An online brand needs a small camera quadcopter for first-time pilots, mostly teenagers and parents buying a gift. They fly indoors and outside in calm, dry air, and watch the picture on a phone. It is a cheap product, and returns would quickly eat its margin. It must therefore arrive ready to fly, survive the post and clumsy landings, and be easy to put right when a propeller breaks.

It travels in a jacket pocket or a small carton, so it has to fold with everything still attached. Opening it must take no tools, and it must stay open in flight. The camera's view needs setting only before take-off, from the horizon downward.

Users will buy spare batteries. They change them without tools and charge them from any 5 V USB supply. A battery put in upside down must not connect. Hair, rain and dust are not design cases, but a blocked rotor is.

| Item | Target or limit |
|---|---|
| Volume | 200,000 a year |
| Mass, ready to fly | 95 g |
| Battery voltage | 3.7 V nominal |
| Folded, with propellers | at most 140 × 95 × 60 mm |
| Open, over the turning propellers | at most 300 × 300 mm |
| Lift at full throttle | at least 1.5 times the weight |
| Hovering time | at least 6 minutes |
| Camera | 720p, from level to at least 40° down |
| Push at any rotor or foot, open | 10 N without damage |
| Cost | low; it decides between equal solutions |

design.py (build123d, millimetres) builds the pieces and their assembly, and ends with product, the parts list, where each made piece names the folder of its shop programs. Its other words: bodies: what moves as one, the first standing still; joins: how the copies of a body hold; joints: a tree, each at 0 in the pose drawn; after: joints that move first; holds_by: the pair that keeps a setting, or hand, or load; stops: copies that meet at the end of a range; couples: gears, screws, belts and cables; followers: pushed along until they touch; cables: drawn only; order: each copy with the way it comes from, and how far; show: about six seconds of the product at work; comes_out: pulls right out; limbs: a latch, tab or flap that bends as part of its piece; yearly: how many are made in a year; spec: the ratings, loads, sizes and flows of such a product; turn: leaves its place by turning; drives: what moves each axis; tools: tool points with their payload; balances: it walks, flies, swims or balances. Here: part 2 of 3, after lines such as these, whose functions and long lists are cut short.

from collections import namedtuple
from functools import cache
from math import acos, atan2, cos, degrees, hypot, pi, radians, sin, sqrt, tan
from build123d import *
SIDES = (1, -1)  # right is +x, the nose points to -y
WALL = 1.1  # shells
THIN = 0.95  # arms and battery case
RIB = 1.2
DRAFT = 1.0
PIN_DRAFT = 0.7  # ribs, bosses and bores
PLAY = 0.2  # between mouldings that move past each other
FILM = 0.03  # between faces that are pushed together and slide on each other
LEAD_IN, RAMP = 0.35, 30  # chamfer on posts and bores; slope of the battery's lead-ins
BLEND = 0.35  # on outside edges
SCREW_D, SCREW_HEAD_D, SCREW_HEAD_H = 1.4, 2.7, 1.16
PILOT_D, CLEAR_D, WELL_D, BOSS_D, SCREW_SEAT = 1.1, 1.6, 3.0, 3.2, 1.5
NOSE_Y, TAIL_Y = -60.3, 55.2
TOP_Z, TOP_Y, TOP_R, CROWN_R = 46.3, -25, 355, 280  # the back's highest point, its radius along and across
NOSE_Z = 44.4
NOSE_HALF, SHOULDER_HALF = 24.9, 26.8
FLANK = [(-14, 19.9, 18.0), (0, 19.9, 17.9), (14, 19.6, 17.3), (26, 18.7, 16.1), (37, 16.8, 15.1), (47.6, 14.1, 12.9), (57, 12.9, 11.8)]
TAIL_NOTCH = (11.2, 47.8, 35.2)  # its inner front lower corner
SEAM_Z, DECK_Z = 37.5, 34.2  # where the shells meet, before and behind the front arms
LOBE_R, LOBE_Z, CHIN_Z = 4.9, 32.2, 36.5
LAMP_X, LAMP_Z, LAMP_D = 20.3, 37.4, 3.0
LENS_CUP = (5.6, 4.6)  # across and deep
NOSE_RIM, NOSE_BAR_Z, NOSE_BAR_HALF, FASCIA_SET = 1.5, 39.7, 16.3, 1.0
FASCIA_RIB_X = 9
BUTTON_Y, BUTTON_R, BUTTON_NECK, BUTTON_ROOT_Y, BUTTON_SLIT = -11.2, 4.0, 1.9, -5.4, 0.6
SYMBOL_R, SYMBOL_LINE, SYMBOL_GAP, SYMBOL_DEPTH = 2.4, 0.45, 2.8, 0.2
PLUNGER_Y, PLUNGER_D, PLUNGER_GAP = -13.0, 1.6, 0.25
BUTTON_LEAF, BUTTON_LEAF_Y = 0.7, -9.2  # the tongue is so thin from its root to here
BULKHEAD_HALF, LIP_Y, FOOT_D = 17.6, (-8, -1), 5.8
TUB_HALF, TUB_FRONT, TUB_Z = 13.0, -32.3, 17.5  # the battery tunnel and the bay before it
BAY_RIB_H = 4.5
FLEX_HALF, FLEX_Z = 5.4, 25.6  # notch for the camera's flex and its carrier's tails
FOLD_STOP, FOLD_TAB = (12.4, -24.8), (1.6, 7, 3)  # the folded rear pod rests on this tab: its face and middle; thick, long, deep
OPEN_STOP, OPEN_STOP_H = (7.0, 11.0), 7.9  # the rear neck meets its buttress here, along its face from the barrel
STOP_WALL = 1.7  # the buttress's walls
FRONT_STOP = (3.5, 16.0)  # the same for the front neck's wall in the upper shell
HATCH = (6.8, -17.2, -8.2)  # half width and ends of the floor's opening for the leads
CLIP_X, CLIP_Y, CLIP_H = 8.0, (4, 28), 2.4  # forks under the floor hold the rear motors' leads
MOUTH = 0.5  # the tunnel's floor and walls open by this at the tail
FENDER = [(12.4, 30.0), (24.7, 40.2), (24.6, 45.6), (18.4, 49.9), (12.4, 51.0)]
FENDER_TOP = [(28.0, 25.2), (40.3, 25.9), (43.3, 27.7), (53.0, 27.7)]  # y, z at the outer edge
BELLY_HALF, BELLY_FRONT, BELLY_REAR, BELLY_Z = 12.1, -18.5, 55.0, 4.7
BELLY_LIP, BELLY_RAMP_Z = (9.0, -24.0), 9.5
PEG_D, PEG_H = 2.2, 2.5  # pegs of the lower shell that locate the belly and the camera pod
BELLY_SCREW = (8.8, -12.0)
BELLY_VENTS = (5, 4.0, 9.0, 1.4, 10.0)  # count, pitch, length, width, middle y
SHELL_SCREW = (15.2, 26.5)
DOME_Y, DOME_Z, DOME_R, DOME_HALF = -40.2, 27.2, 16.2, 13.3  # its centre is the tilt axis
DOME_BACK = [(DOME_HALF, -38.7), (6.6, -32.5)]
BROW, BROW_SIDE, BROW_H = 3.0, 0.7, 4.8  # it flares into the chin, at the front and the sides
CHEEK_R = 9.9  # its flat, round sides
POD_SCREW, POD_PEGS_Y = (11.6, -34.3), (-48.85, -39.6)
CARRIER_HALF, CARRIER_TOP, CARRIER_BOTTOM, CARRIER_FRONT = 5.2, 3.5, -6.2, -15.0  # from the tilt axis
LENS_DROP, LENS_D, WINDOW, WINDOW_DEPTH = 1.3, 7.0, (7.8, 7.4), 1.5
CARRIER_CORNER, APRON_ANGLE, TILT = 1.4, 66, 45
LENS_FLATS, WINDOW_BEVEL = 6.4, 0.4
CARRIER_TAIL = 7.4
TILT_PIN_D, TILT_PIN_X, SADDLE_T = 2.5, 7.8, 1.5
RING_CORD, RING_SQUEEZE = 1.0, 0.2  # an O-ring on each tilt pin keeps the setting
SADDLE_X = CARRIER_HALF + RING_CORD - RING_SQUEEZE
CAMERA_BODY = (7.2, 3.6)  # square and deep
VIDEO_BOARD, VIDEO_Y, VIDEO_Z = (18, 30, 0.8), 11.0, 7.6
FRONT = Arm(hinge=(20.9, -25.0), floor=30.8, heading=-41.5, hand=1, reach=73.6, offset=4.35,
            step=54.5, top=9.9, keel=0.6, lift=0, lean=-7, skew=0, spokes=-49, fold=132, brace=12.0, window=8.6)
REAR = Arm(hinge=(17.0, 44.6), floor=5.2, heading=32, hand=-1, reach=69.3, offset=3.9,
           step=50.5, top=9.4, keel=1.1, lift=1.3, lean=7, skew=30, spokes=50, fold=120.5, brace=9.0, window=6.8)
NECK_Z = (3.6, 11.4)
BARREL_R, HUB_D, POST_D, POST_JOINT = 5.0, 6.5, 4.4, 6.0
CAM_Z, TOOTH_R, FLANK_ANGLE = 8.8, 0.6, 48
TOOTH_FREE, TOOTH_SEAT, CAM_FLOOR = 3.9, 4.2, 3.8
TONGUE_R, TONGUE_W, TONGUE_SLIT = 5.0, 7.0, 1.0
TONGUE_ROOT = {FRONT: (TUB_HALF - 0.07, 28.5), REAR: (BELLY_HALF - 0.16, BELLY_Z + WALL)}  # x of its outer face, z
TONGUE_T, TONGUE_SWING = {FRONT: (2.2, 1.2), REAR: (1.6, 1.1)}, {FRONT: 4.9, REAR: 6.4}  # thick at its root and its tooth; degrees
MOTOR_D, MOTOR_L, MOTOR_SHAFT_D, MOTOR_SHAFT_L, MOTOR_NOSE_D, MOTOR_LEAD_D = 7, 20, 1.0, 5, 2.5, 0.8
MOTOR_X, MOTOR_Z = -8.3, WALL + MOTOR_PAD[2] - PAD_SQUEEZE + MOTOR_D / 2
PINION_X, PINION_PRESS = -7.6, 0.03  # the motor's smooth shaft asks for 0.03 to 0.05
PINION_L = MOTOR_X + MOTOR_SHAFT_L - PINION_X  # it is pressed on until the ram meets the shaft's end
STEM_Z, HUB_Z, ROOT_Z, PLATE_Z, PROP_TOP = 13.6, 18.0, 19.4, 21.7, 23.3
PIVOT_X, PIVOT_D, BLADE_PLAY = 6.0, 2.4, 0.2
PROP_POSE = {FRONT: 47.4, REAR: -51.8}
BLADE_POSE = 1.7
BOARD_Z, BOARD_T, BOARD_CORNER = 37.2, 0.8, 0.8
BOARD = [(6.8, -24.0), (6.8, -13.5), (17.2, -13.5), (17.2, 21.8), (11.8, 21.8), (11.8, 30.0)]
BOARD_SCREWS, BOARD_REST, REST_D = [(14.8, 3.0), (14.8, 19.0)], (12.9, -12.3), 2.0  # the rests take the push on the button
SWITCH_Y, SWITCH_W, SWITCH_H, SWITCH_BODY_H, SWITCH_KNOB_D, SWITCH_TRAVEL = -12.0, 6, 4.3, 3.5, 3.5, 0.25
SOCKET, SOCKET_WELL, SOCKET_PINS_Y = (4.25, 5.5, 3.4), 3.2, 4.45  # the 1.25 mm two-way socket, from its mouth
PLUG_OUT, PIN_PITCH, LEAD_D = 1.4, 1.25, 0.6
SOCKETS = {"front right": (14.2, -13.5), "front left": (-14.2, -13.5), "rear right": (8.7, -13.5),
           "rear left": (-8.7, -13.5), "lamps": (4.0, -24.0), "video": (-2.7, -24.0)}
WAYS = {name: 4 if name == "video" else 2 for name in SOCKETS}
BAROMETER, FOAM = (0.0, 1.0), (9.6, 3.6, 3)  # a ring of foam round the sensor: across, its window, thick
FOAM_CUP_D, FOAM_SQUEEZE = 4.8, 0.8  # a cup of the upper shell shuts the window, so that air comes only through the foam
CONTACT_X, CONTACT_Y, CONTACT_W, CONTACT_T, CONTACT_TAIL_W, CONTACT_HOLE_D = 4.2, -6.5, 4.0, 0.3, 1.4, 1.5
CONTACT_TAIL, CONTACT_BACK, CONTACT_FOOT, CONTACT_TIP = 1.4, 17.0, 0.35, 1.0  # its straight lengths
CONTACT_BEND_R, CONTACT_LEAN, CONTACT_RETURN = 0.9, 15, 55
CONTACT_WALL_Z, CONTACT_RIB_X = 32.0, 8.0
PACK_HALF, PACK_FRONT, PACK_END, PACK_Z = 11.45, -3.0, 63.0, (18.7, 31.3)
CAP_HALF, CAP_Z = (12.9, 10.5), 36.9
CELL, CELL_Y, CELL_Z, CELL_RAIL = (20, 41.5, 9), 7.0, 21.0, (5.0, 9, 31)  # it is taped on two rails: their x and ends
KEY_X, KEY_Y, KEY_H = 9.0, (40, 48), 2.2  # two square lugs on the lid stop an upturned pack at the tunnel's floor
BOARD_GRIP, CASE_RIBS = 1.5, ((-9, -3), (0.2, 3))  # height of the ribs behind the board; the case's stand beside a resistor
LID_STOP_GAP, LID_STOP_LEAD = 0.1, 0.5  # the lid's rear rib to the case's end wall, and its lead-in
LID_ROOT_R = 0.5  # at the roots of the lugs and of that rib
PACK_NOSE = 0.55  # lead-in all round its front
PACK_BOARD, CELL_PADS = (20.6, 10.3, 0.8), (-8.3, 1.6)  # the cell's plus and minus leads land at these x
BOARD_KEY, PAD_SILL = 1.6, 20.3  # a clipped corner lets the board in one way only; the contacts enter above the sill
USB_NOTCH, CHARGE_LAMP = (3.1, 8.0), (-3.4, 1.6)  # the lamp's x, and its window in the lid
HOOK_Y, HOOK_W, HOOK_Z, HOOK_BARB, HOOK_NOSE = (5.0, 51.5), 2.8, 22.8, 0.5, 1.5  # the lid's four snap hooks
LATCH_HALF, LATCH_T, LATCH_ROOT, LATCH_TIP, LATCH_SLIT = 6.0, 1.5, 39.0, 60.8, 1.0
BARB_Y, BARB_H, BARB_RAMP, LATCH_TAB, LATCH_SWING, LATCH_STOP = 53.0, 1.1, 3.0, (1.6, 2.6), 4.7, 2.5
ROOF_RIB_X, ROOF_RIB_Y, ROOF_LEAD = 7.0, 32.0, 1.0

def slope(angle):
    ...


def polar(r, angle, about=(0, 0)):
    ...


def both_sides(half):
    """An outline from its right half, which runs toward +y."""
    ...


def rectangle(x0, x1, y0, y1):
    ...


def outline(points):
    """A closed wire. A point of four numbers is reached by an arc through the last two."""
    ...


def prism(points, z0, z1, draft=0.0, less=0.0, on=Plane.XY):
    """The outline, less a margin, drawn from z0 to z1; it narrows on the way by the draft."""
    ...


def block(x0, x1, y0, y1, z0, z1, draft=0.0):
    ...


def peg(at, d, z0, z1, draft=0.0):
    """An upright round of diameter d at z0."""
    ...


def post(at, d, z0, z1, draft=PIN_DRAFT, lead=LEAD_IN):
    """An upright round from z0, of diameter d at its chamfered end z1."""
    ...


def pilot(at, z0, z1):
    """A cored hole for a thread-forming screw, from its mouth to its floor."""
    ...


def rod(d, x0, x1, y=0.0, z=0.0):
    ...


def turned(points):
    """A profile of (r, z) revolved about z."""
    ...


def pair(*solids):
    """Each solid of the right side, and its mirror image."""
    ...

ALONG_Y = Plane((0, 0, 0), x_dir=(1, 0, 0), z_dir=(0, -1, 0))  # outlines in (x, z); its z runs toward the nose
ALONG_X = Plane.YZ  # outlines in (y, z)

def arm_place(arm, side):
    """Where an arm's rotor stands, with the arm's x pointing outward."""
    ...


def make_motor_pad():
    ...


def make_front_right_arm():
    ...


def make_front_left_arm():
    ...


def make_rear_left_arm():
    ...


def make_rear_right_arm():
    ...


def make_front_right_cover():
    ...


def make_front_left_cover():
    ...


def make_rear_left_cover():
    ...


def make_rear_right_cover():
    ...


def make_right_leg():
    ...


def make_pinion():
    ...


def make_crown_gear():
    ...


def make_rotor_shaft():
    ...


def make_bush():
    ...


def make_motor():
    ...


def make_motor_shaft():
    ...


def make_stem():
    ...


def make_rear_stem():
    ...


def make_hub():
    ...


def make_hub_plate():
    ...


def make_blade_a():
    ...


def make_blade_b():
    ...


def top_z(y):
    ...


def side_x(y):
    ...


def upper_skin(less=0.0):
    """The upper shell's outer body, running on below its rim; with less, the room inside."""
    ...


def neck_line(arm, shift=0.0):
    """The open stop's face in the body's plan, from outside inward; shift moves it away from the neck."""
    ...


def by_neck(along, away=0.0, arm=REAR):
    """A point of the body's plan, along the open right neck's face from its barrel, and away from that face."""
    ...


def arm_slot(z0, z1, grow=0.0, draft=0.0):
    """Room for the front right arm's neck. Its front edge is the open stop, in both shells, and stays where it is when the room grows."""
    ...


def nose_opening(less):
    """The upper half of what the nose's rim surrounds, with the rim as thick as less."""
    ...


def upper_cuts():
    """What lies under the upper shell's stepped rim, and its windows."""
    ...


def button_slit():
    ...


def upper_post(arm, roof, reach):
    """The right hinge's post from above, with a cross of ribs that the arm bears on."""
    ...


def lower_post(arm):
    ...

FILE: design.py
def stop_wall():
    """Backs the upper shell's edge where the right front neck meets it, and leads the force on to the pod's screw."""
    (first, last), face, back = FRONT_STOP, -0.17, WALL + 0.3
    x, y = POD_SCREW
    wall = [by_neck(first, face, FRONT), by_neck(last, face, FRONT), by_neck(last, back, FRONT), by_neck(first, back, FRONT)]
    tie = block(x + PILOT_D, by_neck(last / 2, back / 2, FRONT)[0], y - RIB / 2, y + RIB / 2, TOP_Z + 1, SEAM_Z + 3, PIN_DRAFT)
    return [prism(wall, TOP_Z + 1, SEAM_Z, DRAFT), tie]


def fascia_rib(z0, z1):
    return block(FASCIA_RIB_X - 0.5, FASCIA_RIB_X + 0.5, NOSE_Y + FASCIA_SET + WALL + PLAY, NOSE_Y + 5, z0, z1)


def make_upper_shell():
    inside, roof = upper_skin(WALL / 2), TOP_Z + 1
    with BuildPart() as part:
        add(upper_skin())
        add([upper_skin(WALL), *upper_cuts()], mode=Mode.SUBTRACT)
        # front hinge posts
        add(pair(*[solid & inside for solid in upper_post(FRONT, roof, HUB_D / 2)]))
        # screw bosses, the rear ones tied to the flank
        x, y = SHELL_SCREW
        add(pair(*[peg(at, BOSS_D + 0.2, roof, z, PIN_DRAFT) & inside for at, z in ((POD_SCREW, SEAM_Z), (SHELL_SCREW, DECK_Z))]))
        add(pair(block(x, FLANK[0][1], y - RIB / 2, y + RIB / 2, roof, DECK_Z + 0.5, PIN_DRAFT) & inside))
        for (x, y), z in ((FRONT.hinge, FRONT.floor + POST_JOINT), (POD_SCREW, SEAM_Z), (SHELL_SCREW, DECK_Z)):
            add(pair(pilot((x, y), z - 0.5, top_z(y) - x * x / (2 * CROWN_R) - WALL)), mode=Mode.SUBTRACT)
        # the front arms' open stops, and ribs behind the fascia and over the battery
        add(pair(*[wall & inside for wall in stop_wall()]))
        add(pair(fascia_rib(roof, NOSE_Z - 3.2) & inside))
        end, low = TAIL_Y - 0.5, PACK_Z[1] + PLAY
        rib = block(ROOF_RIB_X - RIB / 2, ROOF_RIB_X + RIB / 2, ROOF_RIB_Y, end, NOSE_Z, low, PIN_DRAFT)
        add(pair(rib.split(Plane((0, end, low + ROOF_LEAD + 0.1), z_dir=(0, -slope(RAMP), 1)), Keep.TOP) & inside))
        # the cup over the barometer's foam
        r, low = FOAM_CUP_D / 2, BOARD_Z + BOARD_T + FOAM[2] - FOAM_SQUEEZE
        add(Pos(*BAROMETER) * turned([(r, low), (r + THIN, low), (r + THIN + 0.08, roof), (r - 0.08, roof)]) & inside)
        # power button: a tongue of the shell, with a sunk symbol
        add(button_slit(), mode=Mode.SUBTRACT)
        with BuildSketch(Plane.XY.offset(top_z(BUTTON_Y) - SYMBOL_DEPTH)):
            with Locations((0, BUTTON_Y)):
                Circle(SYMBOL_R + SYMBOL_LINE / 2)
                Circle(SYMBOL_R - SYMBOL_LINE / 2, mode=Mode.SUBTRACT)
                Rectangle(SYMBOL_GAP, 2 * SYMBOL_R, align=(Align.CENTER, Align.MIN), mode=Mode.SUBTRACT)
                Rectangle(SYMBOL_LINE, SYMBOL_R + SYMBOL_LINE / 2, align=(Align.CENTER, Align.MIN))
        extrude(amount=2, mode=Mode.SUBTRACT)
        # its neck is thinned to a leaf, and its plunger stands just over the switch
        y0, y1 = BUTTON_LEAF_Y, BUTTON_ROOT_Y + 0.6
        add(prism([(y0 - 1, TOP_Z - 2), (y0, top_z(y0) - BUTTON_LEAF), (y1, top_z(y1) - BUTTON_LEAF), (y1 + 1.5, TOP_Z - 2.5)],
                  -BUTTON_R - 0.2, BUTTON_R + 0.2, on=ALONG_X) & block(-BUTTON_R, BUTTON_R, -20, 0, TOP_Z - 3, TOP_Z, 3 * DRAFT), mode=Mode.SUBTRACT)
        add(peg((0, PLUNGER_Y), PLUNGER_D, top_z(PLUNGER_Y) - WALL / 2, BOARD_Z + BOARD_T + SWITCH_H + PLUNGER_GAP))
    return part.part


def lobe_section(y, less=0.0, top=SEAM_Z):
    """The right lamp lobe under the seam, in (x, z)."""
    c, r = (side_x(y) - LOBE_R, LOBE_Z + LOBE_R), LOBE_R - less
    return [(c[0] + r, top), (c[0] - r - 0.4, top), polar(r, 200, c), (*polar(r, 358, c), *polar(r, 270, c))]


def lobe(y0, y1, less=0.0, top=SEAM_Z):
    return Solid.make_loft([ALONG_Y.offset(-y).location * outline(lobe_section(y, less, top)) for y in (y0, y1)], ruled=True)


def chin(y0, y1):
    """The floor between the lobes, blended into them."""
    wires = []
    for y in (y0, y1):
        x = side_x(y) - 2 * LOBE_R
        half = [(x + 0.9, SEAM_Z), (x + 0.9, CHIN_Z - 1.4), (x + 0.5, CHIN_Z - 1.4)]
        points = [*half, (x - 1.6, CHIN_Z, x - 0.35, CHIN_Z - 0.35), (1.6 - x, CHIN_Z),
                  (-x - 0.5, CHIN_Z - 1.4, 0.35 - x, CHIN_Z - 0.35), *[(-u, v) for u, v in half[1::-1]]]
        wires.append(ALONG_Y.offset(-y).location * outline(points))
    return Solid.make_loft(wires, ruled=True)


def jaw():
    """The two lobes and the chin, with the rim's edge blended."""
    solid = chin(NOSE_Y, TUB_FRONT + 1).fuse(*pair(lobe(NOSE_Y, TUB_FRONT + 1))).clean().solid()
    return solid.fillet(BLEND, solid.edges().filter_by(lambda e: e.center().Y < NOSE_Y + 0.1 and e.center().Z < SEAM_Z - 0.05))


def lobe_room(less):
    """The hollow of the right lobe, from behind the nose's rim to the wall before the arm."""
    (x0, y0), (x1, y1) = neck_line(FRONT, less)
    return lobe(NOSE_Y + FASCIA_SET * less / WALL, TUB_FRONT - less + 1, less,
                SEAM_Z + 1) - prism([(x0, y0), (40, y0), (40, -20), (x1, -20), (x1, y1)], 25, 45)


def tub(less=0.0):
    """The battery tunnel and the bay before it; with less, the room inside, open at the top and the tail."""
    if less:
        return block(-TUB_HALF + less, TUB_HALF - less, TUB_FRONT + less, TAIL_Y + 2, SEAM_Z + 1, TUB_Z + less, PIN_DRAFT)
    mouth = Plane((0, TAIL_Y, TUB_Z), z_dir=(0, 1, slope(PIN_DRAFT)))
    return block(-TUB_HALF, TUB_HALF, TUB_FRONT + 0.04, TAIL_Y + 1, DECK_Z, TUB_Z, PIN_DRAFT).split(mouth, Keep.BOTTOM)


def deck():
    """The right half of the flange that the front arm rides on and the upper shell stands on."""
    x, y = FRONT.hinge
    rim = [(rim, y) for y, rim, _ in FLANK]
    edge = [(12, TUB_FRONT + 0.1), (x + 1.5, TUB_FRONT + 0.1), (x + 4.6, y - 2.5), (x + 4.6, y + 3), (rim[0][0], -12), rim[1],
            (*rim[3], *rim[2]), (*rim[5], *rim[4]), (TUB_HALF - 0.3, rim[5][1] + 3), (12, rim[5][1] + 3)]
    return prism(edge, DECK_Z - 2, DECK_Z) & prism([(11, DECK_Z + 1), (11, DECK_Z - WALL - 0.15), (27, DECK_Z - WALL + 0.1), (27, DECK_Z + 1)],
                                                   -60, 40, on=ALONG_Y)


EAR_Z, FENDER_Z = REAR.floor + NECK_Z[0] - PLAY, REAR.floor + NECK_Z[1] + PLAY  # the rear arms swing between these levels


def fender_roof(less):
    side = lambda up: outline([(FENDER_TOP[0][0], 0), (FENDER_TOP[-1][0], 0), *[(y, z + up - less) for y, z in reversed(FENDER_TOP)]])
    return Solid.make_loft([ALONG_X.offset(x).location * side(up) for x, up in ((11, 0.7), (25.5, 0))], ruled=True)


def fender(less=0.0):
    """The hood over the right rear hinge; with less, its hollow, open below."""
    return prism(FENDER, FENDER_Z - (0.5 if less else 0), 29, 1.5, less) & fender_roof(less)


def tongue_side(arm):
    """The right tongue's outline in (x, z), up its outer face and down its inner one."""
    (x, root), face, (thick, thin) = TONGUE_ROOT[arm], arm.hinge[0] - TONGUE_R, TONGUE_T[arm]
    low, top = arm.floor + CAM_Z, arm.floor + NECK_Z[1] - 0.1
    return [(x, root - 0.3), (x, root), (face, low), (face - 0.05, top),
            (face - thin + 0.05, top), (face - thin, low), (x - thick, root), (x - thick, root - 0.3)]


def tongue(arm):
    """The right detent's spring, a tapered strip of the wall, with its round-nosed tooth. The tooth's top leads the cam in."""
    (x, y), side = arm.hinge, tongue_side(arm)
    (face, low), (_, top) = side[2:4]
    strip = prism(side, -y - TONGUE_W, -y + TONGUE_W, on=ALONG_Y) & block(0, x, y - TONGUE_W / 2, y + TONGUE_W / 2, side[0][1], top + 1, PIN_DRAFT)
    tip, (u, v) = x - TOOTH_FREE, polar(TOOTH_R, 65)
    nose, foot = tip - TOOTH_R + u, v + (tip - TOOTH_R + u - face + 0.3) / slope(65)
    tooth = prism([(face - 0.3, y - foot), (nose, y - v), (nose, y + v, tip, y), (face - 0.3, y + foot)], low, top)
    return strip + tooth.split(Plane((tip - 0.45, y, top), z_dir=(1, 0, 0.8)), Keep.BOTTOM)


def tongue_window(arm):
    """Frees the right tongue from the wall, and lets the mould reach under its tooth."""
    (x, y), half = arm.hinge, TONGUE_W / 2 + TONGUE_SLIT
    return block(TONGUE_ROOT[arm][0] - TONGUE_T[arm][0] - 0.5, x - TOOTH_FREE + 0.3, y - half - 0.1, y + half + 0.1,
                 arm.floor + NECK_Z[1] + 2, TONGUE_ROOT[arm][1], PIN_DRAFT / 2)


def bay_rib():
    """Ties the roots of the two front tongues across the bay; the leads pass over its low middle."""
    (x, root), y, floor = TONGUE_ROOT[FRONT], FRONT.hinge[1], TUB_Z + WALL
    rib = block(WALL - x, x - WALL, y - RIB / 2 - 0.1, y + RIB / 2 + 0.1, floor - 0.3, root - 0.3, PIN_DRAFT)
    return rib - prism(both_sides([(FLEX_HALF, floor + BAY_RIB_H), (x - TONGUE_T[FRONT][0] - 1.5, root)]), -y - RIB, -y + RIB, on=ALONG_Y)


def contact_wall():
    """Ends the tunnel and backs the battery contacts; its ribs stand beside and between them."""
    floor = TUB_Z + WALL - 0.3
    face = CONTACT_Y - CONTACT_T / 2 + (BOARD_Z - floor) * slope(PIN_DRAFT)
    wall = block(-TUB_HALF + 0.4, TUB_HALF - 0.4, face - RIB - 0.3, face, floor, CONTACT_WALL_Z, PIN_DRAFT)
    ribs = [block(x - RIB / 2 - 0.1, x + RIB / 2 + 0.1, face - 0.6, PACK_FRONT - 0.3, floor, CONTACT_WALL_Z - 1, PIN_DRAFT)
            for x in (-CONTACT_RIB_X, 0, CONTACT_RIB_X)]
    return [wall.split(Plane((0, face - 0.6, CONTACT_WALL_Z), z_dir=(0, 1, slope(RAMP))), Keep.BOTTOM), *ribs]


def tunnel_mouth():
    """The lead-ins of the tunnel's floor and both walls."""
    x, z, run = TUB_HALF - WALL, TUB_Z + WALL, MOUTH / slope(RAMP)
    floor = prism([(TAIL_Y - 2 * run, z + MOUTH), (TAIL_Y + run, z - 2 * MOUTH), (TAIL_Y + run, z + MOUTH)], MOUTH - x, x - MOUTH, on=ALONG_X)
    wall = prism([(x - MOUTH, TAIL_Y - 2 * run), (x + 2 * MOUTH, TAIL_Y + run), (x - 2 * MOUTH, TAIL_Y + run)], SEAM_Z + 1, z, PIN_DRAFT, -0.1)
    return [floor, *pair(wall)]


def keeper():
    """Holds the camera's right tilt pin down in its saddle."""
    return block(SADDLE_X + 0.1, SADDLE_X + SADDLE_T, DOME_Y - 1.2, DOME_Y + 1.2, CHIN_Z + 0.3, DOME_Z + (TILT_PIN_D + PLAY) / 2, PIN_DRAFT)


def nose_window(less):
    """The right lobe's part of what the nose's rim surrounds, in (x, z)."""
    c, r = (NOSE_HALF - LOBE_R, LOBE_Z + LOBE_R), LOBE_R - less
    return [(c[0] + r, NOSE_BAR_Z + 1), (NOSE_BAR_HALF - 0.35 + less - NOSE_RIM, NOSE_BAR_Z + 1),
            polar(r, 200, c), (*polar(r, 358, c), *polar(r, 270, c))]


def lower_cuts():
    """Notches and holes of the lower shell that are open from above."""
    return [*pair(prism(nose_window(NOSE_RIM), -NOSE_Y - FASCIA_SET - 0.3, -NOSE_Y + 1, on=ALONG_Y)),
            *pair(arm_slot(SEAM_Z + 1, DECK_Z, 0.04, PIN_DRAFT)),
            block(-FLEX_HALF, FLEX_HALF, TUB_FRONT - 0.1, TUB_FRONT + 3, CHIN_Z + 3, FLEX_Z, PIN_DRAFT)]


def make_lower_shell():
    floor, deck_in = TUB_Z + WALL, DECK_Z - 0.3
    with BuildPart() as part:
        add([tub(), *pair(deck(), fender()), jaw()])
        add(block(-BULKHEAD_HALF, BULKHEAD_HALF, TUB_FRONT + 0.04, TUB_FRONT + RIB, SEAM_Z, DECK_Z - 0.5))
        add(block(-NOSE_BAR_HALF - 1, NOSE_BAR_HALF + 1, NOSE_Y, NOSE_Y + FASCIA_SET, SEAM_Z - 0.2, NOSE_BAR_Z))
        add([tub(WALL), *pair(lobe_room(WALL), fender(WALL)), *lower_cuts()], mode=Mode.SUBTRACT)
        # the rear hinges' upper posts, ribbed to the fenders' walls, and the front hinges' lower posts
        hood = fender(WALL / 2) + peg(REAR.hinge, HUB_D, EAR_Z, FENDER_Z)
        add(pair(*[solid & hood for solid in upper_post(REAR, FENDER_TOP[-1][1] + 0.3, 12)]))
        add(pair(pilot(REAR.hinge, REAR.floor + POST_JOINT, FENDER_Z - 0.5)), mode=Mode.SUBTRACT)
        add(pair(lower_post(FRONT), peg(FRONT.hinge, POST_D + 2 * WALL, deck_in, DECK_Z - SCREW_SEAT)))
        # the front arms' detents, each on a pad of the wall, and the rear arms' folded stops
        (x, root), y = TONGUE_ROOT[FRONT], FRONT.hinge[1]
        add(pair(tongue_window(FRONT)), mode=Mode.SUBTRACT)
        pad = block(x - TONGUE_T[FRONT][0] - 0.3, TUB_HALF - 0.5, y - TONGUE_W / 2 - 0.3, y + TONGUE_W / 2 + 0.3, floor - 0.3, root, PIN_DRAFT)
        add([*pair(tongue(FRONT), pad), bay_rib()])
        (face, middle), (thick, long, deep) = FOLD_STOP, FOLD_TAB
        add(pair(block(face - thick, face, middle - long / 2, middle + long / 2, TUB_Z + 0.2, TUB_Z - deep, PIN_DRAFT)))
        # the contacts' wall and the tunnel's mouth
        add(contact_wall())
        add(tunnel_mouth(), mode=Mode.SUBTRACT)
        # pegs in the corners of the belly and of the camera pod, and the forks for the rear leads
        corner = WALL + PEG_D / 2 + FILM
        add(pair(post((BELLY_HALF - corner, BELLY_REAR - corner), PEG_D, TUB_Z + 0.2, TUB_Z - PEG_H),
                 *[post((DOME_HALF - corner + 0.14, y), PEG_D, CHIN_Z + 0.2, CHIN_Z - PEG_H) for y in POD_PEGS_Y]))
        add(pair(*[post((CLIP_X + s * (MOTOR_LEAD_D + 0.7), y), 1.4, TUB_Z + 0.2, TUB_Z - CLIP_H, 0, 0.3) for y in CLIP_Y for s in SIDES]))
        # a post behind each lamp lens keeps it in the fascia
        y = NOSE_Y + FASCIA_SET + WALL + LENS_CUP[1] + 0.15
        add(pair(block(LAMP_X - RIB / 2, LAMP_X + RIB / 2, y, y + RIB, LOBE_Z + WALL / 2, LAMP_Z - LAMP_D / 2 - 0.5)))
        # bosses and rests under the flight board
        add(pair(*[peg(at, BOSS_D + 0.3, deck_in, BOARD_Z, PIN_DRAFT) for at in BOARD_SCREWS],
                 peg(BOARD_REST, REST_D, deck_in, BOARD_Z, PIN_DRAFT)))
        add(pair(*[pilot(at, BOARD_Z, DECK_Z - 2) for at in BOARD_SCREWS]), mode=Mode.SUBTRACT)
        # keepers of the camera's pins, ribs behind the fascia, lips that locate the upper shell, and screw seats
        lip = FLANK[1][1] - WALL - 0.15
        add(pair(keeper(), fascia_rib(SEAM_Z - 0.2, SEAM_Z + 2), block(lip - THIN, lip, *LIP_Y, deck_in, DECK_Z + RIB)))
        add(pair(peg(SHELL_SCREW, BOSS_D, deck_in, DECK_Z - SCREW_SEAT)))
        add(pair(*[peg(at, CLEAR_D, DECK_Z - 2, SEAM_Z + 1) for at in (FRONT.hinge, SHELL_SCREW, POD_SCREW)]), mode=Mode.SUBTRACT)
        # bosses for the belly's screws, and the floor's openings for the leads and the battery's barb
        add(pair(peg(BELLY_SCREW, BOSS_D + 0.1, floor - 0.3, TUB_Z + 6.4, PIN_DRAFT)))
        add(pair(pilot(BELLY_SCREW, TUB_Z, TUB_Z + 5.5)), mode=Mode.SUBTRACT)
        add(block(-HATCH[0], *HATCH, TUB_Z - 1, floor + 1), mode=Mode.SUBTRACT)
        add(block(-LATCH_HALF - 0.4, LATCH_HALF + 0.4, BARB_Y - BARB_RAMP - 0.6, BARB_Y + 0.1, TUB_Z - 1, floor + 1), mode=Mode.SUBTRACT)
    return part.part


def belly_tray(less=0.0):
    """The tray under the tunnel; with less, its room, open at the top."""
    plan = both_sides([(BELLY_HALF - 3, BELLY_FRONT), (BELLY_HALF, BELLY_FRONT + 3), (BELLY_HALF, BELLY_REAR)])
    return prism(plan, TUB_Z + (0.5 if less else 0), BELLY_Z + less, PIN_DRAFT, less)


def belly_ear():
    x, y = REAR.hinge
    return [(BELLY_HALF - 0.6, y - 10), (x, y - 5.6), (x + 4.4, y + 1.4, x + 3.7, y - 2.7), by_neck(OPEN_STOP[1] + 0.3, -0.5),
            by_neck(OPEN_STOP[1] + 0.3, STOP_WALL + 0.3), (BELLY_HALF - 0.6, BELLY_REAR + 0.5)]


def belly_window():
    """Opens the tray's right wall before the tongue, for the motor's leads."""
    return block(BELLY_HALF - 2.5, BELLY_HALF + 2, REAR.hinge[1] - 9.5, REAR.hinge[1], TUB_Z + 1, EAR_Z, PIN_DRAFT)


def belly_stop():
    """The right rear arm's open stop: a hollow buttress on the tray's corner, as high as the neck."""
    (first, last), x, y, top = OPEN_STOP, BELLY_HALF - 0.55, BELLY_REAR + 0.3, EAR_Z + OPEN_STOP_H
    foot = by_neck(2.6, 0.4)
    plan = [(x, foot[1]), foot, by_neck(first), by_neck(last), by_neck(last, STOP_WALL), (x, y)]
    pocket = [(BELLY_HALF + 0.5, foot[1] + STOP_WALL), by_neck(first - 0.5, STOP_WALL), (BELLY_HALF + 0.5, y - STOP_WALL)]
    return prism(plan, EAR_Z - 0.1, top, PIN_DRAFT) - prism(pocket, top + 0.5, EAR_Z, PIN_DRAFT)


def belly_ramp(less=0.0):
    """The wedge before the tray; with less, its hollow, open below."""
    half, y = BELLY_LIP
    wedge = block(less - half, half - less, y + less, BELLY_FRONT + 0.6 - less * 0.8, BELLY_Z, BELLY_RAMP_Z + 1, DRAFT)
    rise = (BELLY_RAMP_Z - BELLY_Z - WALL) / (BELLY_FRONT - y)
    return wedge.split(Plane((0, y, BELLY_Z + WALL - less * hypot(1, rise)), z_dir=(0, -rise, 1)), Keep.BOTTOM)


def make_belly():
    """Covers the video board, closes the rear hinges from below and ends in the two rear feet"""
    floor = BELLY_Z + WALL - 0.2  # what stands on the floor starts inside it
    with BuildPart() as part:
        add([belly_tray(), belly_ramp()])
        add(block(3 - BELLY_HALF, BELLY_HALF - 3, BELLY_FRONT - 0.2, BELLY_FRONT + 0.6, BELLY_Z + WALL, TUB_Z, PIN_DRAFT))  # draft over the ramp
        add(pair(prism(belly_ear(), EAR_Z, EAR_Z - SCREW_SEAT), peg(REAR.hinge, FOOT_D, EAR_Z - 1, 0, 2 * DRAFT), lower_post(REAR)))
        add([belly_tray(WALL), belly_ramp(WALL), *pair(belly_window(), tongue_window(REAR))], mode=Mode.SUBTRACT)
        # the detents' tongues and the open stops
        add(pair(tongue(REAR), belly_stop()))
        # each hinge's screw goes up through a foot and the lower post into the upper one
        add(pair(peg(REAR.hinge, WELL_D + 0.15, 0, EAR_Z - SCREW_SEAT, PIN_DRAFT), peg(REAR.hinge, CLEAR_D, 0, TUB_Z)), mode=Mode.SUBTRACT)
        # wells for the front screws, joined to the walls
        (x, y), r = BELLY_SCREW, WELL_D / 2 + WALL + 0.1
        add(pair(prism([(BELLY_HALF - 0.5, y - r), (BELLY_HALF - 0.5, y + r), (x, y + r), (x, y - r, x - r, y)], floor, TUB_Z, PIN_DRAFT)))
        add(pair(peg(BELLY_SCREW, WELL_D + 0.3, BELLY_Z, TUB_Z - WALL, PIN_DRAFT), peg(BELLY_SCREW, CLEAR_D, BELLY_Z, TUB_Z)), mode=Mode.SUBTRACT)
        # rails and vents under the video board
        x, half = VIDEO_BOARD[0] / 2 - 2, VIDEO_BOARD[1] / 2 - 2
        add(pair(block(x - 1, x, VIDEO_Y - half, VIDEO_Y + half, floor, VIDEO_Z)))
        count, pitch, long, wide, middle = BELLY_VENTS
        with BuildSketch(Plane.XY.offset(BELLY_Z)):
            with Locations((0, middle)), GridLocations(0, pitch, 1, count):
                SlotOverall(long, wide)
        extrude(amount=WALL, mode=Mode.SUBTRACT)
    return part.part


def make_fascia():
    y = -NOSE_Y - FASCIA_SET - 0.05
    with BuildPart() as part:
        add(prism(nose_opening(WALL + 0.1), y, y - WALL, on=ALONG_Y) & block(-30, 30, -70, 0, SEAM_Z + 0.05, 50))
        add(pair(prism(lobe_section(NOSE_Y, WALL + 0.1, SEAM_Z + 1), y, y - WALL, on=ALONG_Y)))
        add(pair(ALONG_Y.location * peg((LAMP_X, LAMP_Z), LAMP_D, y + 1, y - 2)), mode=Mode.SUBTRACT)
    return part.part


def make_lamp_lens():
    """Its nose points along +z; z = 0 bears on the fascia's back."""
    (across, deep), r, nose = LENS_CUP, LAMP_D / 2, LAMP_D / 2 - 0.05
    with BuildPart() as part:
        add(turned([(0, -0.3), (r, -0.3), (r + 0.05, -deep), (across / 2 - 0.05, -deep), (across / 2, 0),
                    (nose, 0), (nose, WALL), (0.3, 1.5, 0.95, 1.38), (0, 1.5)]))
    return part.part

def make_lamp():
    with BuildPart() as part:
        add(turned([(0, 0), (1.9, 0), (1.9, 1), (1.5, 1), (1.5, 3.66), (0, 5.16, 1.06, 4.72)]))
        add([block(s * 1.27 - 0.25, s * 1.27 + 0.25, -0.25, 0.25, -4, 0) for s in SIDES])
    return part.part


# ---------------------------------------------------------------- camera

def dome_plan(half=DOME_HALF):
    (x0, y0), (x1, y1) = DOME_BACK
    return both_sides([(half, -20), (half, y0 - DOME_Y - (half - x0) * (y1 - y0) / (x0 - x1)), (x1, y1 - DOME_Y)])


def dome(less=0.0):
    """The chin dome with its cheeks, about the tilt axis; with less, its room, open at the top."""
    r, top = DOME_R - less, CHIN_Z - DOME_Z + (0.5 if less else 0)
    bowl = Rot(0, 0, 90) * turned([(0, top), (0, -r), (r, 0, *polar(r, -45)), (r + top * slope(DRAFT), top)])
    if not less:
        wide = CHEEK_R + top * slope(DRAFT)
        bowl += prism([(-wide, top), (-CHEEK_R, 0), (CHEEK_R, 0, 0, -CHEEK_R), (wide, top)], -DOME_R, DOME_R, on=ALONG_X)
    return bowl & prism(dome_plan(), CHIN_Z - DOME_Z + 1, -DOME_R - 1, PIN_DRAFT, less - 0.1)


def brow():
    """The cove by which the dome's top runs out into the chin."""
    top, low = CHIN_Z - DOME_Z, CHIN_Z - DOME_Z - BROW_H
    cove = lambda x, flare: [(0, low), (x, low), (x + flare, top, x + flare / 4, top - BROW_H / 2), (0, top)]
    side = prism(cove(DOME_HALF, BROW_SIDE), -DOME_R, 2 * DOME_R, on=ALONG_Y)
    return turned(cove(DOME_R, BROW)) & (side + side.mirror(Plane.YZ)) & prism(dome_plan(DOME_HALF + 1), low, top, less=0.05)


def apron_end(tilt=0.0):
    return polar(DOME_R + 2, 180 + APRON_ANGLE + tilt)


def carrier_face(half, top):
    """An upright strip with round upper corners, in (x, z)."""
    r = CARRIER_CORNER
    x, z = polar(r, 45, (half - r, top - r))
    return [(half, -25), (half, top - r), (half - r, top, x, z), (r - half, top), (-half, top - r, -x, z), (-half, -25)]


def dome_slot():
    """The carrier swings in this slot, up to its two ends."""
    swing = prism([(-20, 9), (-20, -20), (apron_end(TILT)[0], -20), apron_end(TILT), (0, 0), (0, 9)], -9, 9, on=ALONG_X)
    return swing & prism(carrier_face(CARRIER_HALF + PLAY, CARRIER_TOP + PLAY), -21, 21, on=ALONG_Y)


def dome_notch():
    return block(-FLEX_HALF, FLEX_HALF, 5, 12, CHIN_Z - DOME_Z + 1, FLEX_Z - DOME_Z, PIN_DRAFT)


def make_camera_pod():
    top, back = CHIN_Z - DOME_Z, DOME_BACK[1][1] - DOME_Y + 0.1
    with BuildPart() as part:
        add([dome(), brow(), *pair(block(DOME_BACK[1][0] - 1, DOME_HALF, DOME_BACK[0][1] - DOME_Y - 0.5, back, top, top - WALL))])
        add([dome(WALL), dome_slot(), dome_notch()], mode=Mode.SUBTRACT)
        # saddles for the tilt pins
        seat, taper = TILT_PIN_D + PLAY, DOME_R * slope(PIN_DRAFT)
        saddle = block(SADDLE_X - taper, SADDLE_X + SADDLE_T, -2.8, 2.8, -DOME_R, 2.4,
                       PIN_DRAFT) + block(SADDLE_X, DOME_HALF, -0.65, 0.65, -DOME_R, -seat, PIN_DRAFT)
        add(pair((saddle & dome(WALL / 2)) - rod(seat, 0, TILT_PIN_X) - block(0, TILT_PIN_X, -seat / 2, seat / 2, 0, 5)))
        add(pair(peg((POD_SCREW[0], POD_SCREW[1] - DOME_Y), CLEAR_D, top - 2, top)), mode=Mode.SUBTRACT)
    return part.part


def carrier(less=0.0):
    """The lens carrier: a square snout on a slice of the dome; with less, its room, open at the back."""
    back, front = (-0.1, -CARRIER_FRONT - WINDOW_DEPTH - less) if less else (0, -CARRIER_FRONT)
    slab = prism(carrier_face(CARRIER_HALF, CARRIER_TOP + PLAY), back, front, PIN_DRAFT, less, on=ALONG_Y)
    ball = Rot(0, 90, 0) * Solid.make_sphere(DOME_R - less * 1.05)
    if less:
        return ball & slab
    with BuildSketch() as snout:
        with Locations((0, (CARRIER_TOP + CARRIER_BOTTOM) / 2 + 0.5)):
            RectangleRounded(2 * CARRIER_HALF + 0.1, CARRIER_TOP - CARRIER_BOTTOM + 1, 1.0)
    return (ball + prism(snout.sketch.wire(), 8, 20, PIN_DRAFT, on=ALONG_Y)) & slab


def carrier_back():
    """The carrier's rear edge in (y, z), from the top down."""
    return [(0, 6), (0, FLEX_Z - DOME_Z - 0.1), (apron_end()[0] * 0.4, apron_end()[1] * 0.4), apron_end()]


def make_lens_carrier():
    with BuildPart() as part:
        add(carrier() & prism([*carrier_back(), (-20, -20), (-20, 6)], -8, 8, on=ALONG_X))
        add(carrier(WALL), mode=Mode.SUBTRACT)
        # tilt pins, and two tails that come down on the pod's back wall when the lens looks ahead
        low = FLEX_Z - DOME_Z
        tail = prism(rectangle(CARRIER_HALF - WALL - 0.05, CARRIER_HALF, low - 0.07, 5), 0, -CARRIER_TAIL, PIN_DRAFT, on=ALONG_Y)
        add(pair(tail & prism([(0, -5), (CARRIER_TAIL, -5), (CARRIER_TAIL, low + 1.6), (0, CARRIER_TOP - 1)], 0, 8, on=ALONG_X)))
        add(pair(rod(TILT_PIN_D, CARRIER_HALF - 0.5, TILT_PIN_X)))
        with BuildSketch(ALONG_Y.offset(-CARRIER_FRONT)):
            with Locations((0, -LENS_DROP)):
                RectangleRounded(*WINDOW, 0.7)
        extrude(amount=-WINDOW_DEPTH, mode=Mode.SUBTRACT)
        with BuildSketch(ALONG_Y.offset(-CARRIER_FRONT)):
            with Locations((0, -LENS_DROP)):
                RectangleRounded(*(side + 2 * WINDOW_BEVEL for side in WINDOW), 0.7 + WINDOW_BEVEL)
        extrude(amount=-2 * WINDOW_BEVEL, taper=40, mode=Mode.SUBTRACT)
        add(ALONG_Y.location * peg((0, -LENS_DROP), LENS_D + 0.1, 11, 16), mode=Mode.SUBTRACT)
    return part.part


def make_tilt_ring():
    with BuildPart() as part:
        Torus((TILT_PIN_D + RING_CORD) / 2, RING_CORD / 2)
    return part.part


def make_camera():
    """Looks along +z; z = 0 bears on the carrier's wall."""
    side, deep = CAMERA_BODY
    with BuildPart() as part:
        add([block(-side / 2, side / 2, -side / 2, side / 2, -deep, 0), peg((0, 0), LENS_D, 0, WINDOW_DEPTH + WALL - 0.3)])
        fillet(part.edges().group_by(Axis.Z)[-1], 0.6)
        add([block(-side, side, s * LENS_FLATS / 2, s * side, WALL, deep) for s in SIDES], mode=Mode.SUBTRACT)
        add(turned([(0, 1.7), (0.6, 1.7), (1.3, 2.4), (0, 2.4)]), mode=Mode.SUBTRACT)
    return part.part


def make_video_board():
    wide, long, thick = VIDEO_BOARD
    with BuildPart() as part:
        add(block(-wide / 2, wide / 2, -long / 2, long / 2, 0, thick))
        add([block(-4, 4, -long / 2 + 0.5, -long / 2 + 4.5, thick, thick + 1.2), block(-4.5, 4.5, -7, 2, thick, thick + 1),
             block(-7, -2, 5, 11, thick, thick + 1.6), block(1, 7, 5, 11, thick, thick + 0.9)])
    return part.part


# ---------------------------------------------------------------- electrics

def make_flight_board():
    with BuildPart() as part:
        with BuildSketch() as plan:
            Polygon(*both_sides(BOARD), align=None)
            fillet(plan.vertices(), BOARD_CORNER)
            with Locations(*[(s * x, y) for x, y in BOARD_SCREWS for s in SIDES]):
                Circle(CLEAR_D / 2, mode=Mode.SUBTRACT)
            with Locations(*[(s * CONTACT_X, CONTACT_Y) for s in SIDES]):
                Circle(CONTACT_HOLE_D / 2, mode=Mode.SUBTRACT)
        extrude(amount=BOARD_T)
    return part.part


PAD_Y = PACK_FRONT + THIN + 0.1  # the face of the battery's contact pads
CONTACT_R = CONTACT_BEND_R + CONTACT_T / 2
CONTACT_SET = PIN_DRAFT  # its back leans with the wall's draft
CONTACT_REACH = PAD_Y - CONTACT_Y - CONTACT_T / 2 - (CONTACT_BACK - 8) * slope(CONTACT_SET)
CONTACT_LEAF = (CONTACT_REACH - 2 * CONTACT_R - CONTACT_FOOT) / sin(radians(CONTACT_LEAN))


def make_contact():
    """A hairpin that hangs from the board, its leaf rising toward the pack; z = 0 is the board's underside."""
    with BuildPart() as part:
        with BuildSketch(Plane.YZ):
            with BuildLine():
                back = Line((0, CONTACT_TAIL), (0, -CONTACT_BACK))
                heel = JernArc(back @ 1, (0, -1), CONTACT_R, 90)
                foot = PolarLine(heel @ 1, CONTACT_FOOT, 0)
                toe = JernArc(foot @ 1, (1, 0), CONTACT_R, 90 - CONTACT_LEAN)
                leaf = PolarLine(toe @ 1, CONTACT_LEAF, 90 - CONTACT_LEAN)
                nose = JernArc(leaf @ 1, leaf % 1, CONTACT_R, CONTACT_RETURN)
                PolarLine(nose @ 1, CONTACT_TIP, 90 - CONTACT_LEAN + CONTACT_RETURN)
            trace(line_width=CONTACT_T)
        extrude(amount=CONTACT_W / 2, both=True)
        add(pair(block(CONTACT_TAIL_W / 2, CONTACT_W, -1, 1, 0, 3)), mode=Mode.SUBTRACT)
    return part.part


def pin_x(ways, number):
    """Pin 1 is at -x in every socket."""
    return (number - (ways + 1) / 2) * PIN_PITCH


def socket(ways):
    wide, deep, high = SOCKET[0] + (ways - 2) * PIN_PITCH, *SOCKET[1:]
    with BuildPart() as part:
        add(block(-wide / 2, wide / 2, 0, deep, 0, high))
        add([block(-wide / 2 + 0.45, wide / 2 - 0.45, -1, SOCKET_WELL, 0.45, high - 0.55), block(-0.5, 0.5, -1, SOCKET_WELL, 1, high - 0.2)],
            mode=Mode.SUBTRACT)
    return part.part


def plug(ways):
    wide, high = SOCKET[0] + (ways - 2) * PIN_PITCH, SOCKET[2]
    with BuildPart() as part:
        add([block(-wide / 2 + 0.44, wide / 2 - 0.44, -PLUG_OUT, SOCKET_WELL, 0.45, high - 0.55),
             block(-0.4, 0.4, -PLUG_OUT, SOCKET_WELL, 1, high - 0.3), block(-wide / 2, wide / 2, -PLUG_OUT, -PLUG_OUT + 0.7, 0.45, high - 0.3)])
        add([ALONG_Y.location * peg((pin_x(ways, k + 1), high / 2), MOTOR_LEAD_D + 0.1, PLUG_OUT - 1, PLUG_OUT) for k in range(ways)],
            mode=Mode.SUBTRACT)
    return part.part


def make_socket():
    return socket(2)


def make_plug():
    return plug(2)


def make_video_socket():
    return socket(WAYS["video"])


def make_video_plug():
    return plug(WAYS["video"])


def make_switch():
    with BuildPart() as part:
        add(block(-SWITCH_W / 2, SWITCH_W / 2, -SWITCH_W / 2, SWITCH_W / 2, 0, SWITCH_BODY_H))
        add([block(-4.5, 4.5, s * 2.25 - 0.35, s * 2.25 + 0.35, 0, 0.3) for s in SIDES])
        add(peg((0, 0), SWITCH_KNOB_D + 0.2, SWITCH_BODY_H - 1.3, SWITCH_BODY_H), mode=Mode.SUBTRACT)
    return part.part


def make_switch_knob():
    with BuildPart() as part:
        add(peg((0, 0), SWITCH_KNOB_D, SWITCH_BODY_H - 0.8, SWITCH_H))
        chamfer(part.edges().group_by(Axis.Z)[-1], 0.15)
    return part.part


def make_barometer_foam():
    with BuildPart() as part:
        with BuildSketch():
            Circle(FOAM[0] / 2)
            Circle(FOAM[1] / 2, mode=Mode.SUBTRACT)
        extrude(amount=FOAM[2])
    return part.part


# ---------------------------------------------------------------- battery pack

LID_Z = PACK_Z[1] - WALL


def pack_plan():
    y = TAIL_Y + 0.05
    return both_sides([(PACK_HALF - PACK_NOSE, PACK_FRONT), (PACK_HALF, PACK_FRONT + PACK_NOSE / slope(RAMP)), (PACK_HALF, y),
                       (CAP_HALF[0], y), (CAP_HALF[0], y + 3.5), (CAP_HALF[1], PACK_END)])


def pack_room(less=THIN):
    plan = both_sides([(PACK_HALF, PACK_FRONT), (PACK_HALF, TAIL_Y + 1.2), (CAP_HALF[0], TAIL_Y + 3.5), (CAP_HALF[1], PACK_END)])
    return prism(plan, LID_Z + 0.5, PACK_Z[0] + less, PIN_DRAFT, less)


def pack_notches():
    """Ways to the contact pads and to the charging socket."""
    middle = (PACK_Z[0] + PACK_Z[1]) / 2
    return [*pair(block(CONTACT_X - CONTACT_W / 2 - 0.6, CONTACT_X + CONTACT_W / 2 + 0.6, PACK_FRONT - 0.1,
                        PACK_FRONT + 2, LID_Z + 0.5, PAD_SILL, PIN_DRAFT)),
            block(PACK_HALF - 2, PACK_HALF + 0.1, PAD_Y + PACK_BOARD[2] - 0.2, PAD_Y + PACK_BOARD[2] + USB_NOTCH[0],
                  LID_Z + 0.5, middle - USB_NOTCH[1] / 2, PIN_DRAFT)]


def board_rib(x0, x1, z, way):
    """Stands behind the board's edge, upward (1) or downward (-1) from z; its tip has a lead-in."""
    y, tip = PAD_Y + PACK_BOARD[2], z + way * BOARD_GRIP
    rib = block(x0, x1, y + 0.05, y + 1, z - way * 0.3, tip, PIN_DRAFT)
    return rib.split(Plane((0, y + LEAD_IN, tip), z_dir=(0, -1, way)), Keep.BOTTOM)


def nose_ramp(z, way):
    """What the lead-in takes from the pack's front edge at z, upward (1) or downward (-1)."""
    run = PACK_NOSE / slope(RAMP)
    return prism([(PACK_FRONT - run, z + 2 * way * PACK_NOSE), (PACK_FRONT + 2 * run, z - way * PACK_NOSE), (PACK_FRONT - run, z - way * PACK_NOSE)],
                 -CAP_HALF[0], CAP_HALF[0], on=ALONG_X)


HOOK_X = PACK_HALF - THIN - 0.12


def hook(y):
    """A right hook of the lid; its barb catches in a window of the case."""
    low = HOOK_Z - HOOK_NOSE
    side = [(HOOK_X - 0.08, PACK_Z[1] - 0.2), (HOOK_X, HOOK_Z), (HOOK_X + HOOK_BARB, HOOK_Z), (HOOK_X + HOOK_BARB, HOOK_Z - 0.3),
            (HOOK_X - 0.15, low), (HOOK_X - 0.95, low), (HOOK_X - 1.2, PACK_Z[1] - 0.2)]
    return prism(side, -y - HOOK_W / 2, -y + HOOK_W / 2, on=ALONG_Y)


def hook_notch(y):
    """Lets the mould reach the barb from above."""
    return prism([(HOOK_X, HOOK_Z), (CAP_HALF[0], HOOK_Z), (CAP_HALF[0], PACK_Z[1] + 0.2), (HOOK_X - 0.09, PACK_Z[1] + 0.2)],
                 -y - HOOK_W / 2, -y + HOOK_W / 2, on=ALONG_Y)


def hook_window(y, to=PACK_HALF + 1):
    return block(HOOK_X - PLAY, to, y - HOOK_W / 2 - PLAY, y + HOOK_W / 2 + PLAY, HOOK_Z - HOOK_NOSE, HOOK_Z + PLAY)


def make_battery_case():
    z = PACK_Z[0]
    with BuildPart() as part:
        add(prism(pack_plan(), LID_Z, z, PIN_DRAFT))
        add([pack_room(), *pack_notches(), nose_ramp(z, 1), *pair(*map(hook_window, HOOK_Y))], mode=Mode.SUBTRACT)
        # the board's ribs and the key under its clipped corner, and the cell's rails
        x, low, key = -PACK_BOARD[0] / 2, (sum(PACK_Z) - PACK_BOARD[1]) / 2, BOARD_KEY - 0.3
        add([*(board_rib(*ends, z + THIN, 1) for ends in CASE_RIBS),
             prism([(x - 0.5, low - 0.5), (x + key + 0.5, low - 0.5), (x - 0.5, low + key + 0.5)], -PAD_Y - PACK_BOARD[2] - 1, 0.3 - PAD_Y, on=ALONG_Y)])
        add(pair(block(CELL_RAIL[0] - RIB / 2, CELL_RAIL[0] + RIB / 2, *CELL_RAIL[1:], z + 0.5, CELL_Z)))
        # latch: a tongue of the floor, thickened from before its root, with a barb and a thumb tab
        add(prism([(LATCH_ROOT - 6, z + 0.5), (LATCH_ROOT - 2, z + LATCH_T), (LATCH_TIP, z + LATCH_T), (LATCH_TIP, z + 0.5)],
                  -LATCH_HALF, LATCH_HALF, on=ALONG_X))
        slit = block(-LATCH_HALF - LATCH_SLIT, LATCH_HALF + LATCH_SLIT, LATCH_ROOT, LATCH_TIP + LATCH_SLIT, z - 1,
                     z + 2) - block(-LATCH_HALF, LATCH_HALF, LATCH_ROOT - 1, LATCH_TIP, z - 2, z + 3)
        add(slit, mode=Mode.SUBTRACT)
        add(prism([(BARB_Y - BARB_RAMP, z + 0.1), (BARB_Y - 0.5, z - BARB_H), (BARB_Y, z - BARB_H), (BARB_Y, z + 0.1)],
                  -LATCH_HALF, LATCH_HALF, on=ALONG_X))
        add(block(-LATCH_HALF, LATCH_HALF, LATCH_TIP - LATCH_TAB[0], LATCH_TIP, z + 0.1, z - LATCH_TAB[1]))
    return part.part


def cap_hump(less=0.0):
    """Carries the back's line on over the battery's cap."""
    y = TAIL_Y + 0.1
    plan = prism(both_sides([(TAIL_NOTCH[0] + 0.8, y), (CAP_HALF[1] - 0.3, PACK_END - 0.2)]),
                 LID_Z + 0.3 - (1 if less else 0), CAP_Z + 1, 2 * DRAFT, less)
    return plan.split(Plane((0, y, CAP_Z - less * 1.2), z_dir=(0, 0.62, 1)), Keep.BOTTOM)


def make_battery_lid():
    with BuildPart() as part:
        add([prism(pack_plan(), LID_Z, PACK_Z[1]), cap_hump()])
        add(cap_hump(WALL), mode=Mode.SUBTRACT)
        add([board_rib(*ends, LID_Z, -1) for ends in ((-8.5, CHARGE_LAMP[0] - 1.8), (CHARGE_LAMP[0] + 1.8, 3))])
        add(pair(block(KEY_X - RIB / 2, KEY_X + RIB / 2, *KEY_Y, PACK_Z[1], PACK_Z[1] + KEY_H, PIN_DRAFT)))
        fillet(part.edges(Select.LAST).group_by(Axis.Z)[0], LID_ROOT_R)
        add([nose_ramp(PACK_Z[1], -1), peg((CHARGE_LAMP[0], PAD_Y + PACK_BOARD[2] + 0.9), CHARGE_LAMP[1], LID_Z, PACK_Z[1])], mode=Mode.SUBTRACT)
        # hooks before and behind the cell locate it in the case and snap it shut
        add(pair(*map(hook, HOOK_Y)))
        add(pair(*map(hook_notch, HOOK_Y)), mode=Mode.SUBTRACT)
        # a rib keeps the thumb from overbending the latch, and takes the thrust on the lid to the case's end wall
        end, low = PACK_END - THIN - LID_STOP_GAP + (CAP_Z - LID_Z) * slope(PIN_DRAFT), PACK_Z[0] + LATCH_T + LATCH_STOP
        rib = block(-RIB / 2 - 0.1, RIB / 2 + 0.1, TAIL_Y + 0.4, end, CAP_Z, low, PIN_DRAFT)
        rib = rib.split(Plane((0, end - LID_STOP_LEAD, low), z_dir=(0, -1, slope(RAMP))), Keep.TOP)
        add(rib & (cap_hump(WALL / 2) + block(-RIB, RIB, TAIL_Y, PACK_END, PACK_Z[0], LID_Z + 0.3)))
        fillet(part.edges(Select.LAST).filter_by(lambda e: abs(e.center().X) < RIB and e.center().Z > PACK_Z[1]), LID_ROOT_R)
    return part.part


def make_battery_board():
    with BuildPart() as part:
        with BuildSketch() as plan:
            Rectangle(*PACK_BOARD[:2])
            chamfer(plan.vertices().filter_by(lambda v: v.X < 0 < v.Y), BOARD_KEY)
            fillet(plan.vertices(), BOARD_CORNER)
        extrude(amount=PACK_BOARD[2])
    return part.part


def make_cell():
    with BuildPart() as part:
        add(block(-CELL[0] / 2, CELL[0] / 2, 0, CELL[1], 0, CELL[2]))
        fillet(part.edges().filter_by(Axis.Y), 1.5)
    return part.part


@cache
def screw(length):
    with BuildPart() as part:
        add(turned([(0, -length), (0.15, -length), (SCREW_D / 2, 1.1 - length), (SCREW_D / 2, 0), (SCREW_HEAD_D / 2, 0),
                    (SCREW_HEAD_D / 2, 0.65), (0.95, SCREW_HEAD_H), (0, SCREW_HEAD_H)]))
        add([block(-0.75, 0.75, -0.18, 0.18, 0.5, 2), block(-0.18, 0.18, -0.75, 0.75, 0.5, 2)], mode=Mode.SUBTRACT)
    return part.part


def make_short_screw():
    return screw(4)


def make_screw():
    return screw(6)


def make_long_screw():
    return screw(8)


# ---------------------------------------------------------------- places

CORNERS = {"front right": (FRONT, 1), "front left": (FRONT, -1), "rear right": (REAR, 1), "rear left": (REAR, -1)}
PODS = [arm_place(arm, side) for arm, side in CORNERS.values()]
HANDS = [arm.hand * side for arm, side in CORNERS.values()]  # 1 turns clockwise, with type A blades
PROPS = [Location(place.position + Vector(0, 0, arm.lift), (0, 0, 90 + side * (PROP_POSE[arm] - 90)))
         for place, (arm, side) in zip(PODS, CORNERS.values())]
SPINDLES = [Pos(0, 0, -arm.lift) * prop for prop, (arm, _) in zip(PROPS, CORNERS.values())]  # alike in all four arms
BLADES = [[prop * Rot(0, 0, turn) * Pos(PIVOT_X, 0, (ROOT_Z + PLATE_Z) / 2) * Rot(0, 0, lag * hand * BLADE_POSE) for turn, lag in ((0, -1), (180, 1))]
          for prop, hand in zip(PROPS, HANDS)]
MOTOR_PLACE = Pos(MOTOR_X, 0, MOTOR_Z) * Rot(0, 90, 0)
PINION_PLACE = Pos(PINION_X + PINION_L, 0, MOTOR_Z) * Rot(0, -90, 0)
UPWARD, FORWARD = Rot(180, 0, 0), Rot(90, 0, 0)  # a screw that is driven upward; z toward the nose
DOME_PLACE = Pos(0, DOME_Y, DOME_Z)
CAMERA_Y = DOME_Y + CARRIER_FRONT + WINDOW_DEPTH + WALL
FASCIA_BACK = NOSE_Y + FASCIA_SET + WALL + 0.05
LAMP_Y = FASCIA_BACK + 5.6
BOARD_TOP = BOARD_Z + BOARD_T
PACK_MIDDLE = (PACK_Z[0] + PACK_Z[1]) / 2


def point(place, x=0.0, y=0.0, z=0.0):
    return [round(v, 3) for v in (place * Pos(x, y, z)).position]


def way(place, x=0.0, y=0.0, z=0.0):
    return [round(b - a, 3) for a, b in zip(point(place), point(place, x, y, z))]


def both(at, z, turn=Rot(0, 0, 0)):
    return [Pos(s * at[0], at[1], z) * turn for s in SIDES]


if __name__ == "__main__":
    shaft, gear, pinion, bush, motor, motor_shaft = make_rotor_shaft(), make_crown_gear(), make_pinion(), make_bush(), make_motor(), make_motor_shaft()
    front_stem, rear_stem, hub, plate, blade_a, blade_b = make_stem(), make_rear_stem(), make_hub(), make_hub_plate(), make_blade_a(), make_blade_b()
    pad, lens, lamp, ring, contact = make_motor_pad(), make_lamp_lens(), make_lamp(), make_tilt_ring(), make_contact()
    small_socket, small_plug = make_socket(), make_plug()
    short_screw, body_screw, long_screw = make_short_screw(), make_screw(), make_long_screw()
    assembly = Compound(children=[
        Location() * make_lower_shell(),  # Lower shell-1
        Location() * make_upper_shell(),  # Upper shell-1
        Location() * make_belly(),  # Belly-1
        Location() * make_fascia(),  # Fascia-1
        *[place * lens for place in both((LAMP_X, FASCIA_BACK), LAMP_Z, FORWARD)],  # Lamp lens
        *[place * lamp for place in both((LAMP_X, LAMP_Y), LAMP_Z, FORWARD)],  # Lamp
        DOME_PLACE * make_camera_pod(),  # Camera pod-1
        DOME_PLACE * make_lens_carrier(),  # Lens carrier-1
        *[place * ring for place in both(((CARRIER_HALF + SADDLE_X) / 2, DOME_Y), DOME_Z, Rot(0, 90, 0))],  # Tilt ring
        Pos(0, CAMERA_Y, DOME_Z - LENS_DROP) * FORWARD * make_camera(),  # Camera-1
        Pos(0, VIDEO_Y, VIDEO_Z) * make_video_board(),  # Video board-1
        Pos(0, 0, BOARD_Z) * make_flight_board(),  # Flight board-1
        Pos(0, SWITCH_Y, BOARD_TOP) * make_switch(),  # Switch-1
        Pos(0, SWITCH_Y, BOARD_TOP) * make_switch_knob(),  # Switch knob-1
        Pos(*BAROMETER, BOARD_TOP) * make_barometer_foam(),  # Barometer foam-1
        *[place * contact for place in both((CONTACT_X, CONTACT_Y), BOARD_Z, Rot(CONTACT_SET, 0, 0))],  # Contact
        *[Pos(*at, BOARD_TOP) * small_socket for name, at in SOCKETS.items() if WAYS[name] == 2],  # Socket
        *[Pos(*at, BOARD_TOP) * small_plug for name, at in SOCKETS.items() if WAYS[name] == 2],  # Plug
        Pos(*SOCKETS["video"], BOARD_TOP) * make_video_socket(),  # Video socket-1
        Pos(*SOCKETS["video"], BOARD_TOP) * make_video_plug(),  # Video plug-1
        Location() * make_battery_case(),  # Battery case-1
        Location() * make_battery_lid(),  # Battery lid-1
        Pos(0, PAD_Y, PACK_MIDDLE) * Rot(-90, 0, 0) * make_battery_board(),  # Battery board-1
        Pos(0, CELL_Y, CELL_Z) * make_cell(),  # Cell-1
        PODS[0] * make_front_right_arm(),  # Front right arm-1
        PODS[1] * make_front_left_arm(),  # Front left arm-1
        PODS[2] * make_rear_right_arm(),  # Rear right arm-1
        PODS[3] * make_rear_left_arm(),  # Rear left arm-1
        PODS[0] * make_front_right_cover(),  # Front right cover-1
        PODS[1] * make_front_left_cover(),  # Front left cover-1
        PODS[2] * make_rear_right_cover(),  # Rear right cover-1
        PODS[3] * make_rear_left_cover(),  # Rear left cover-1
        PODS[0] * make_right_leg(),  # Right leg-1
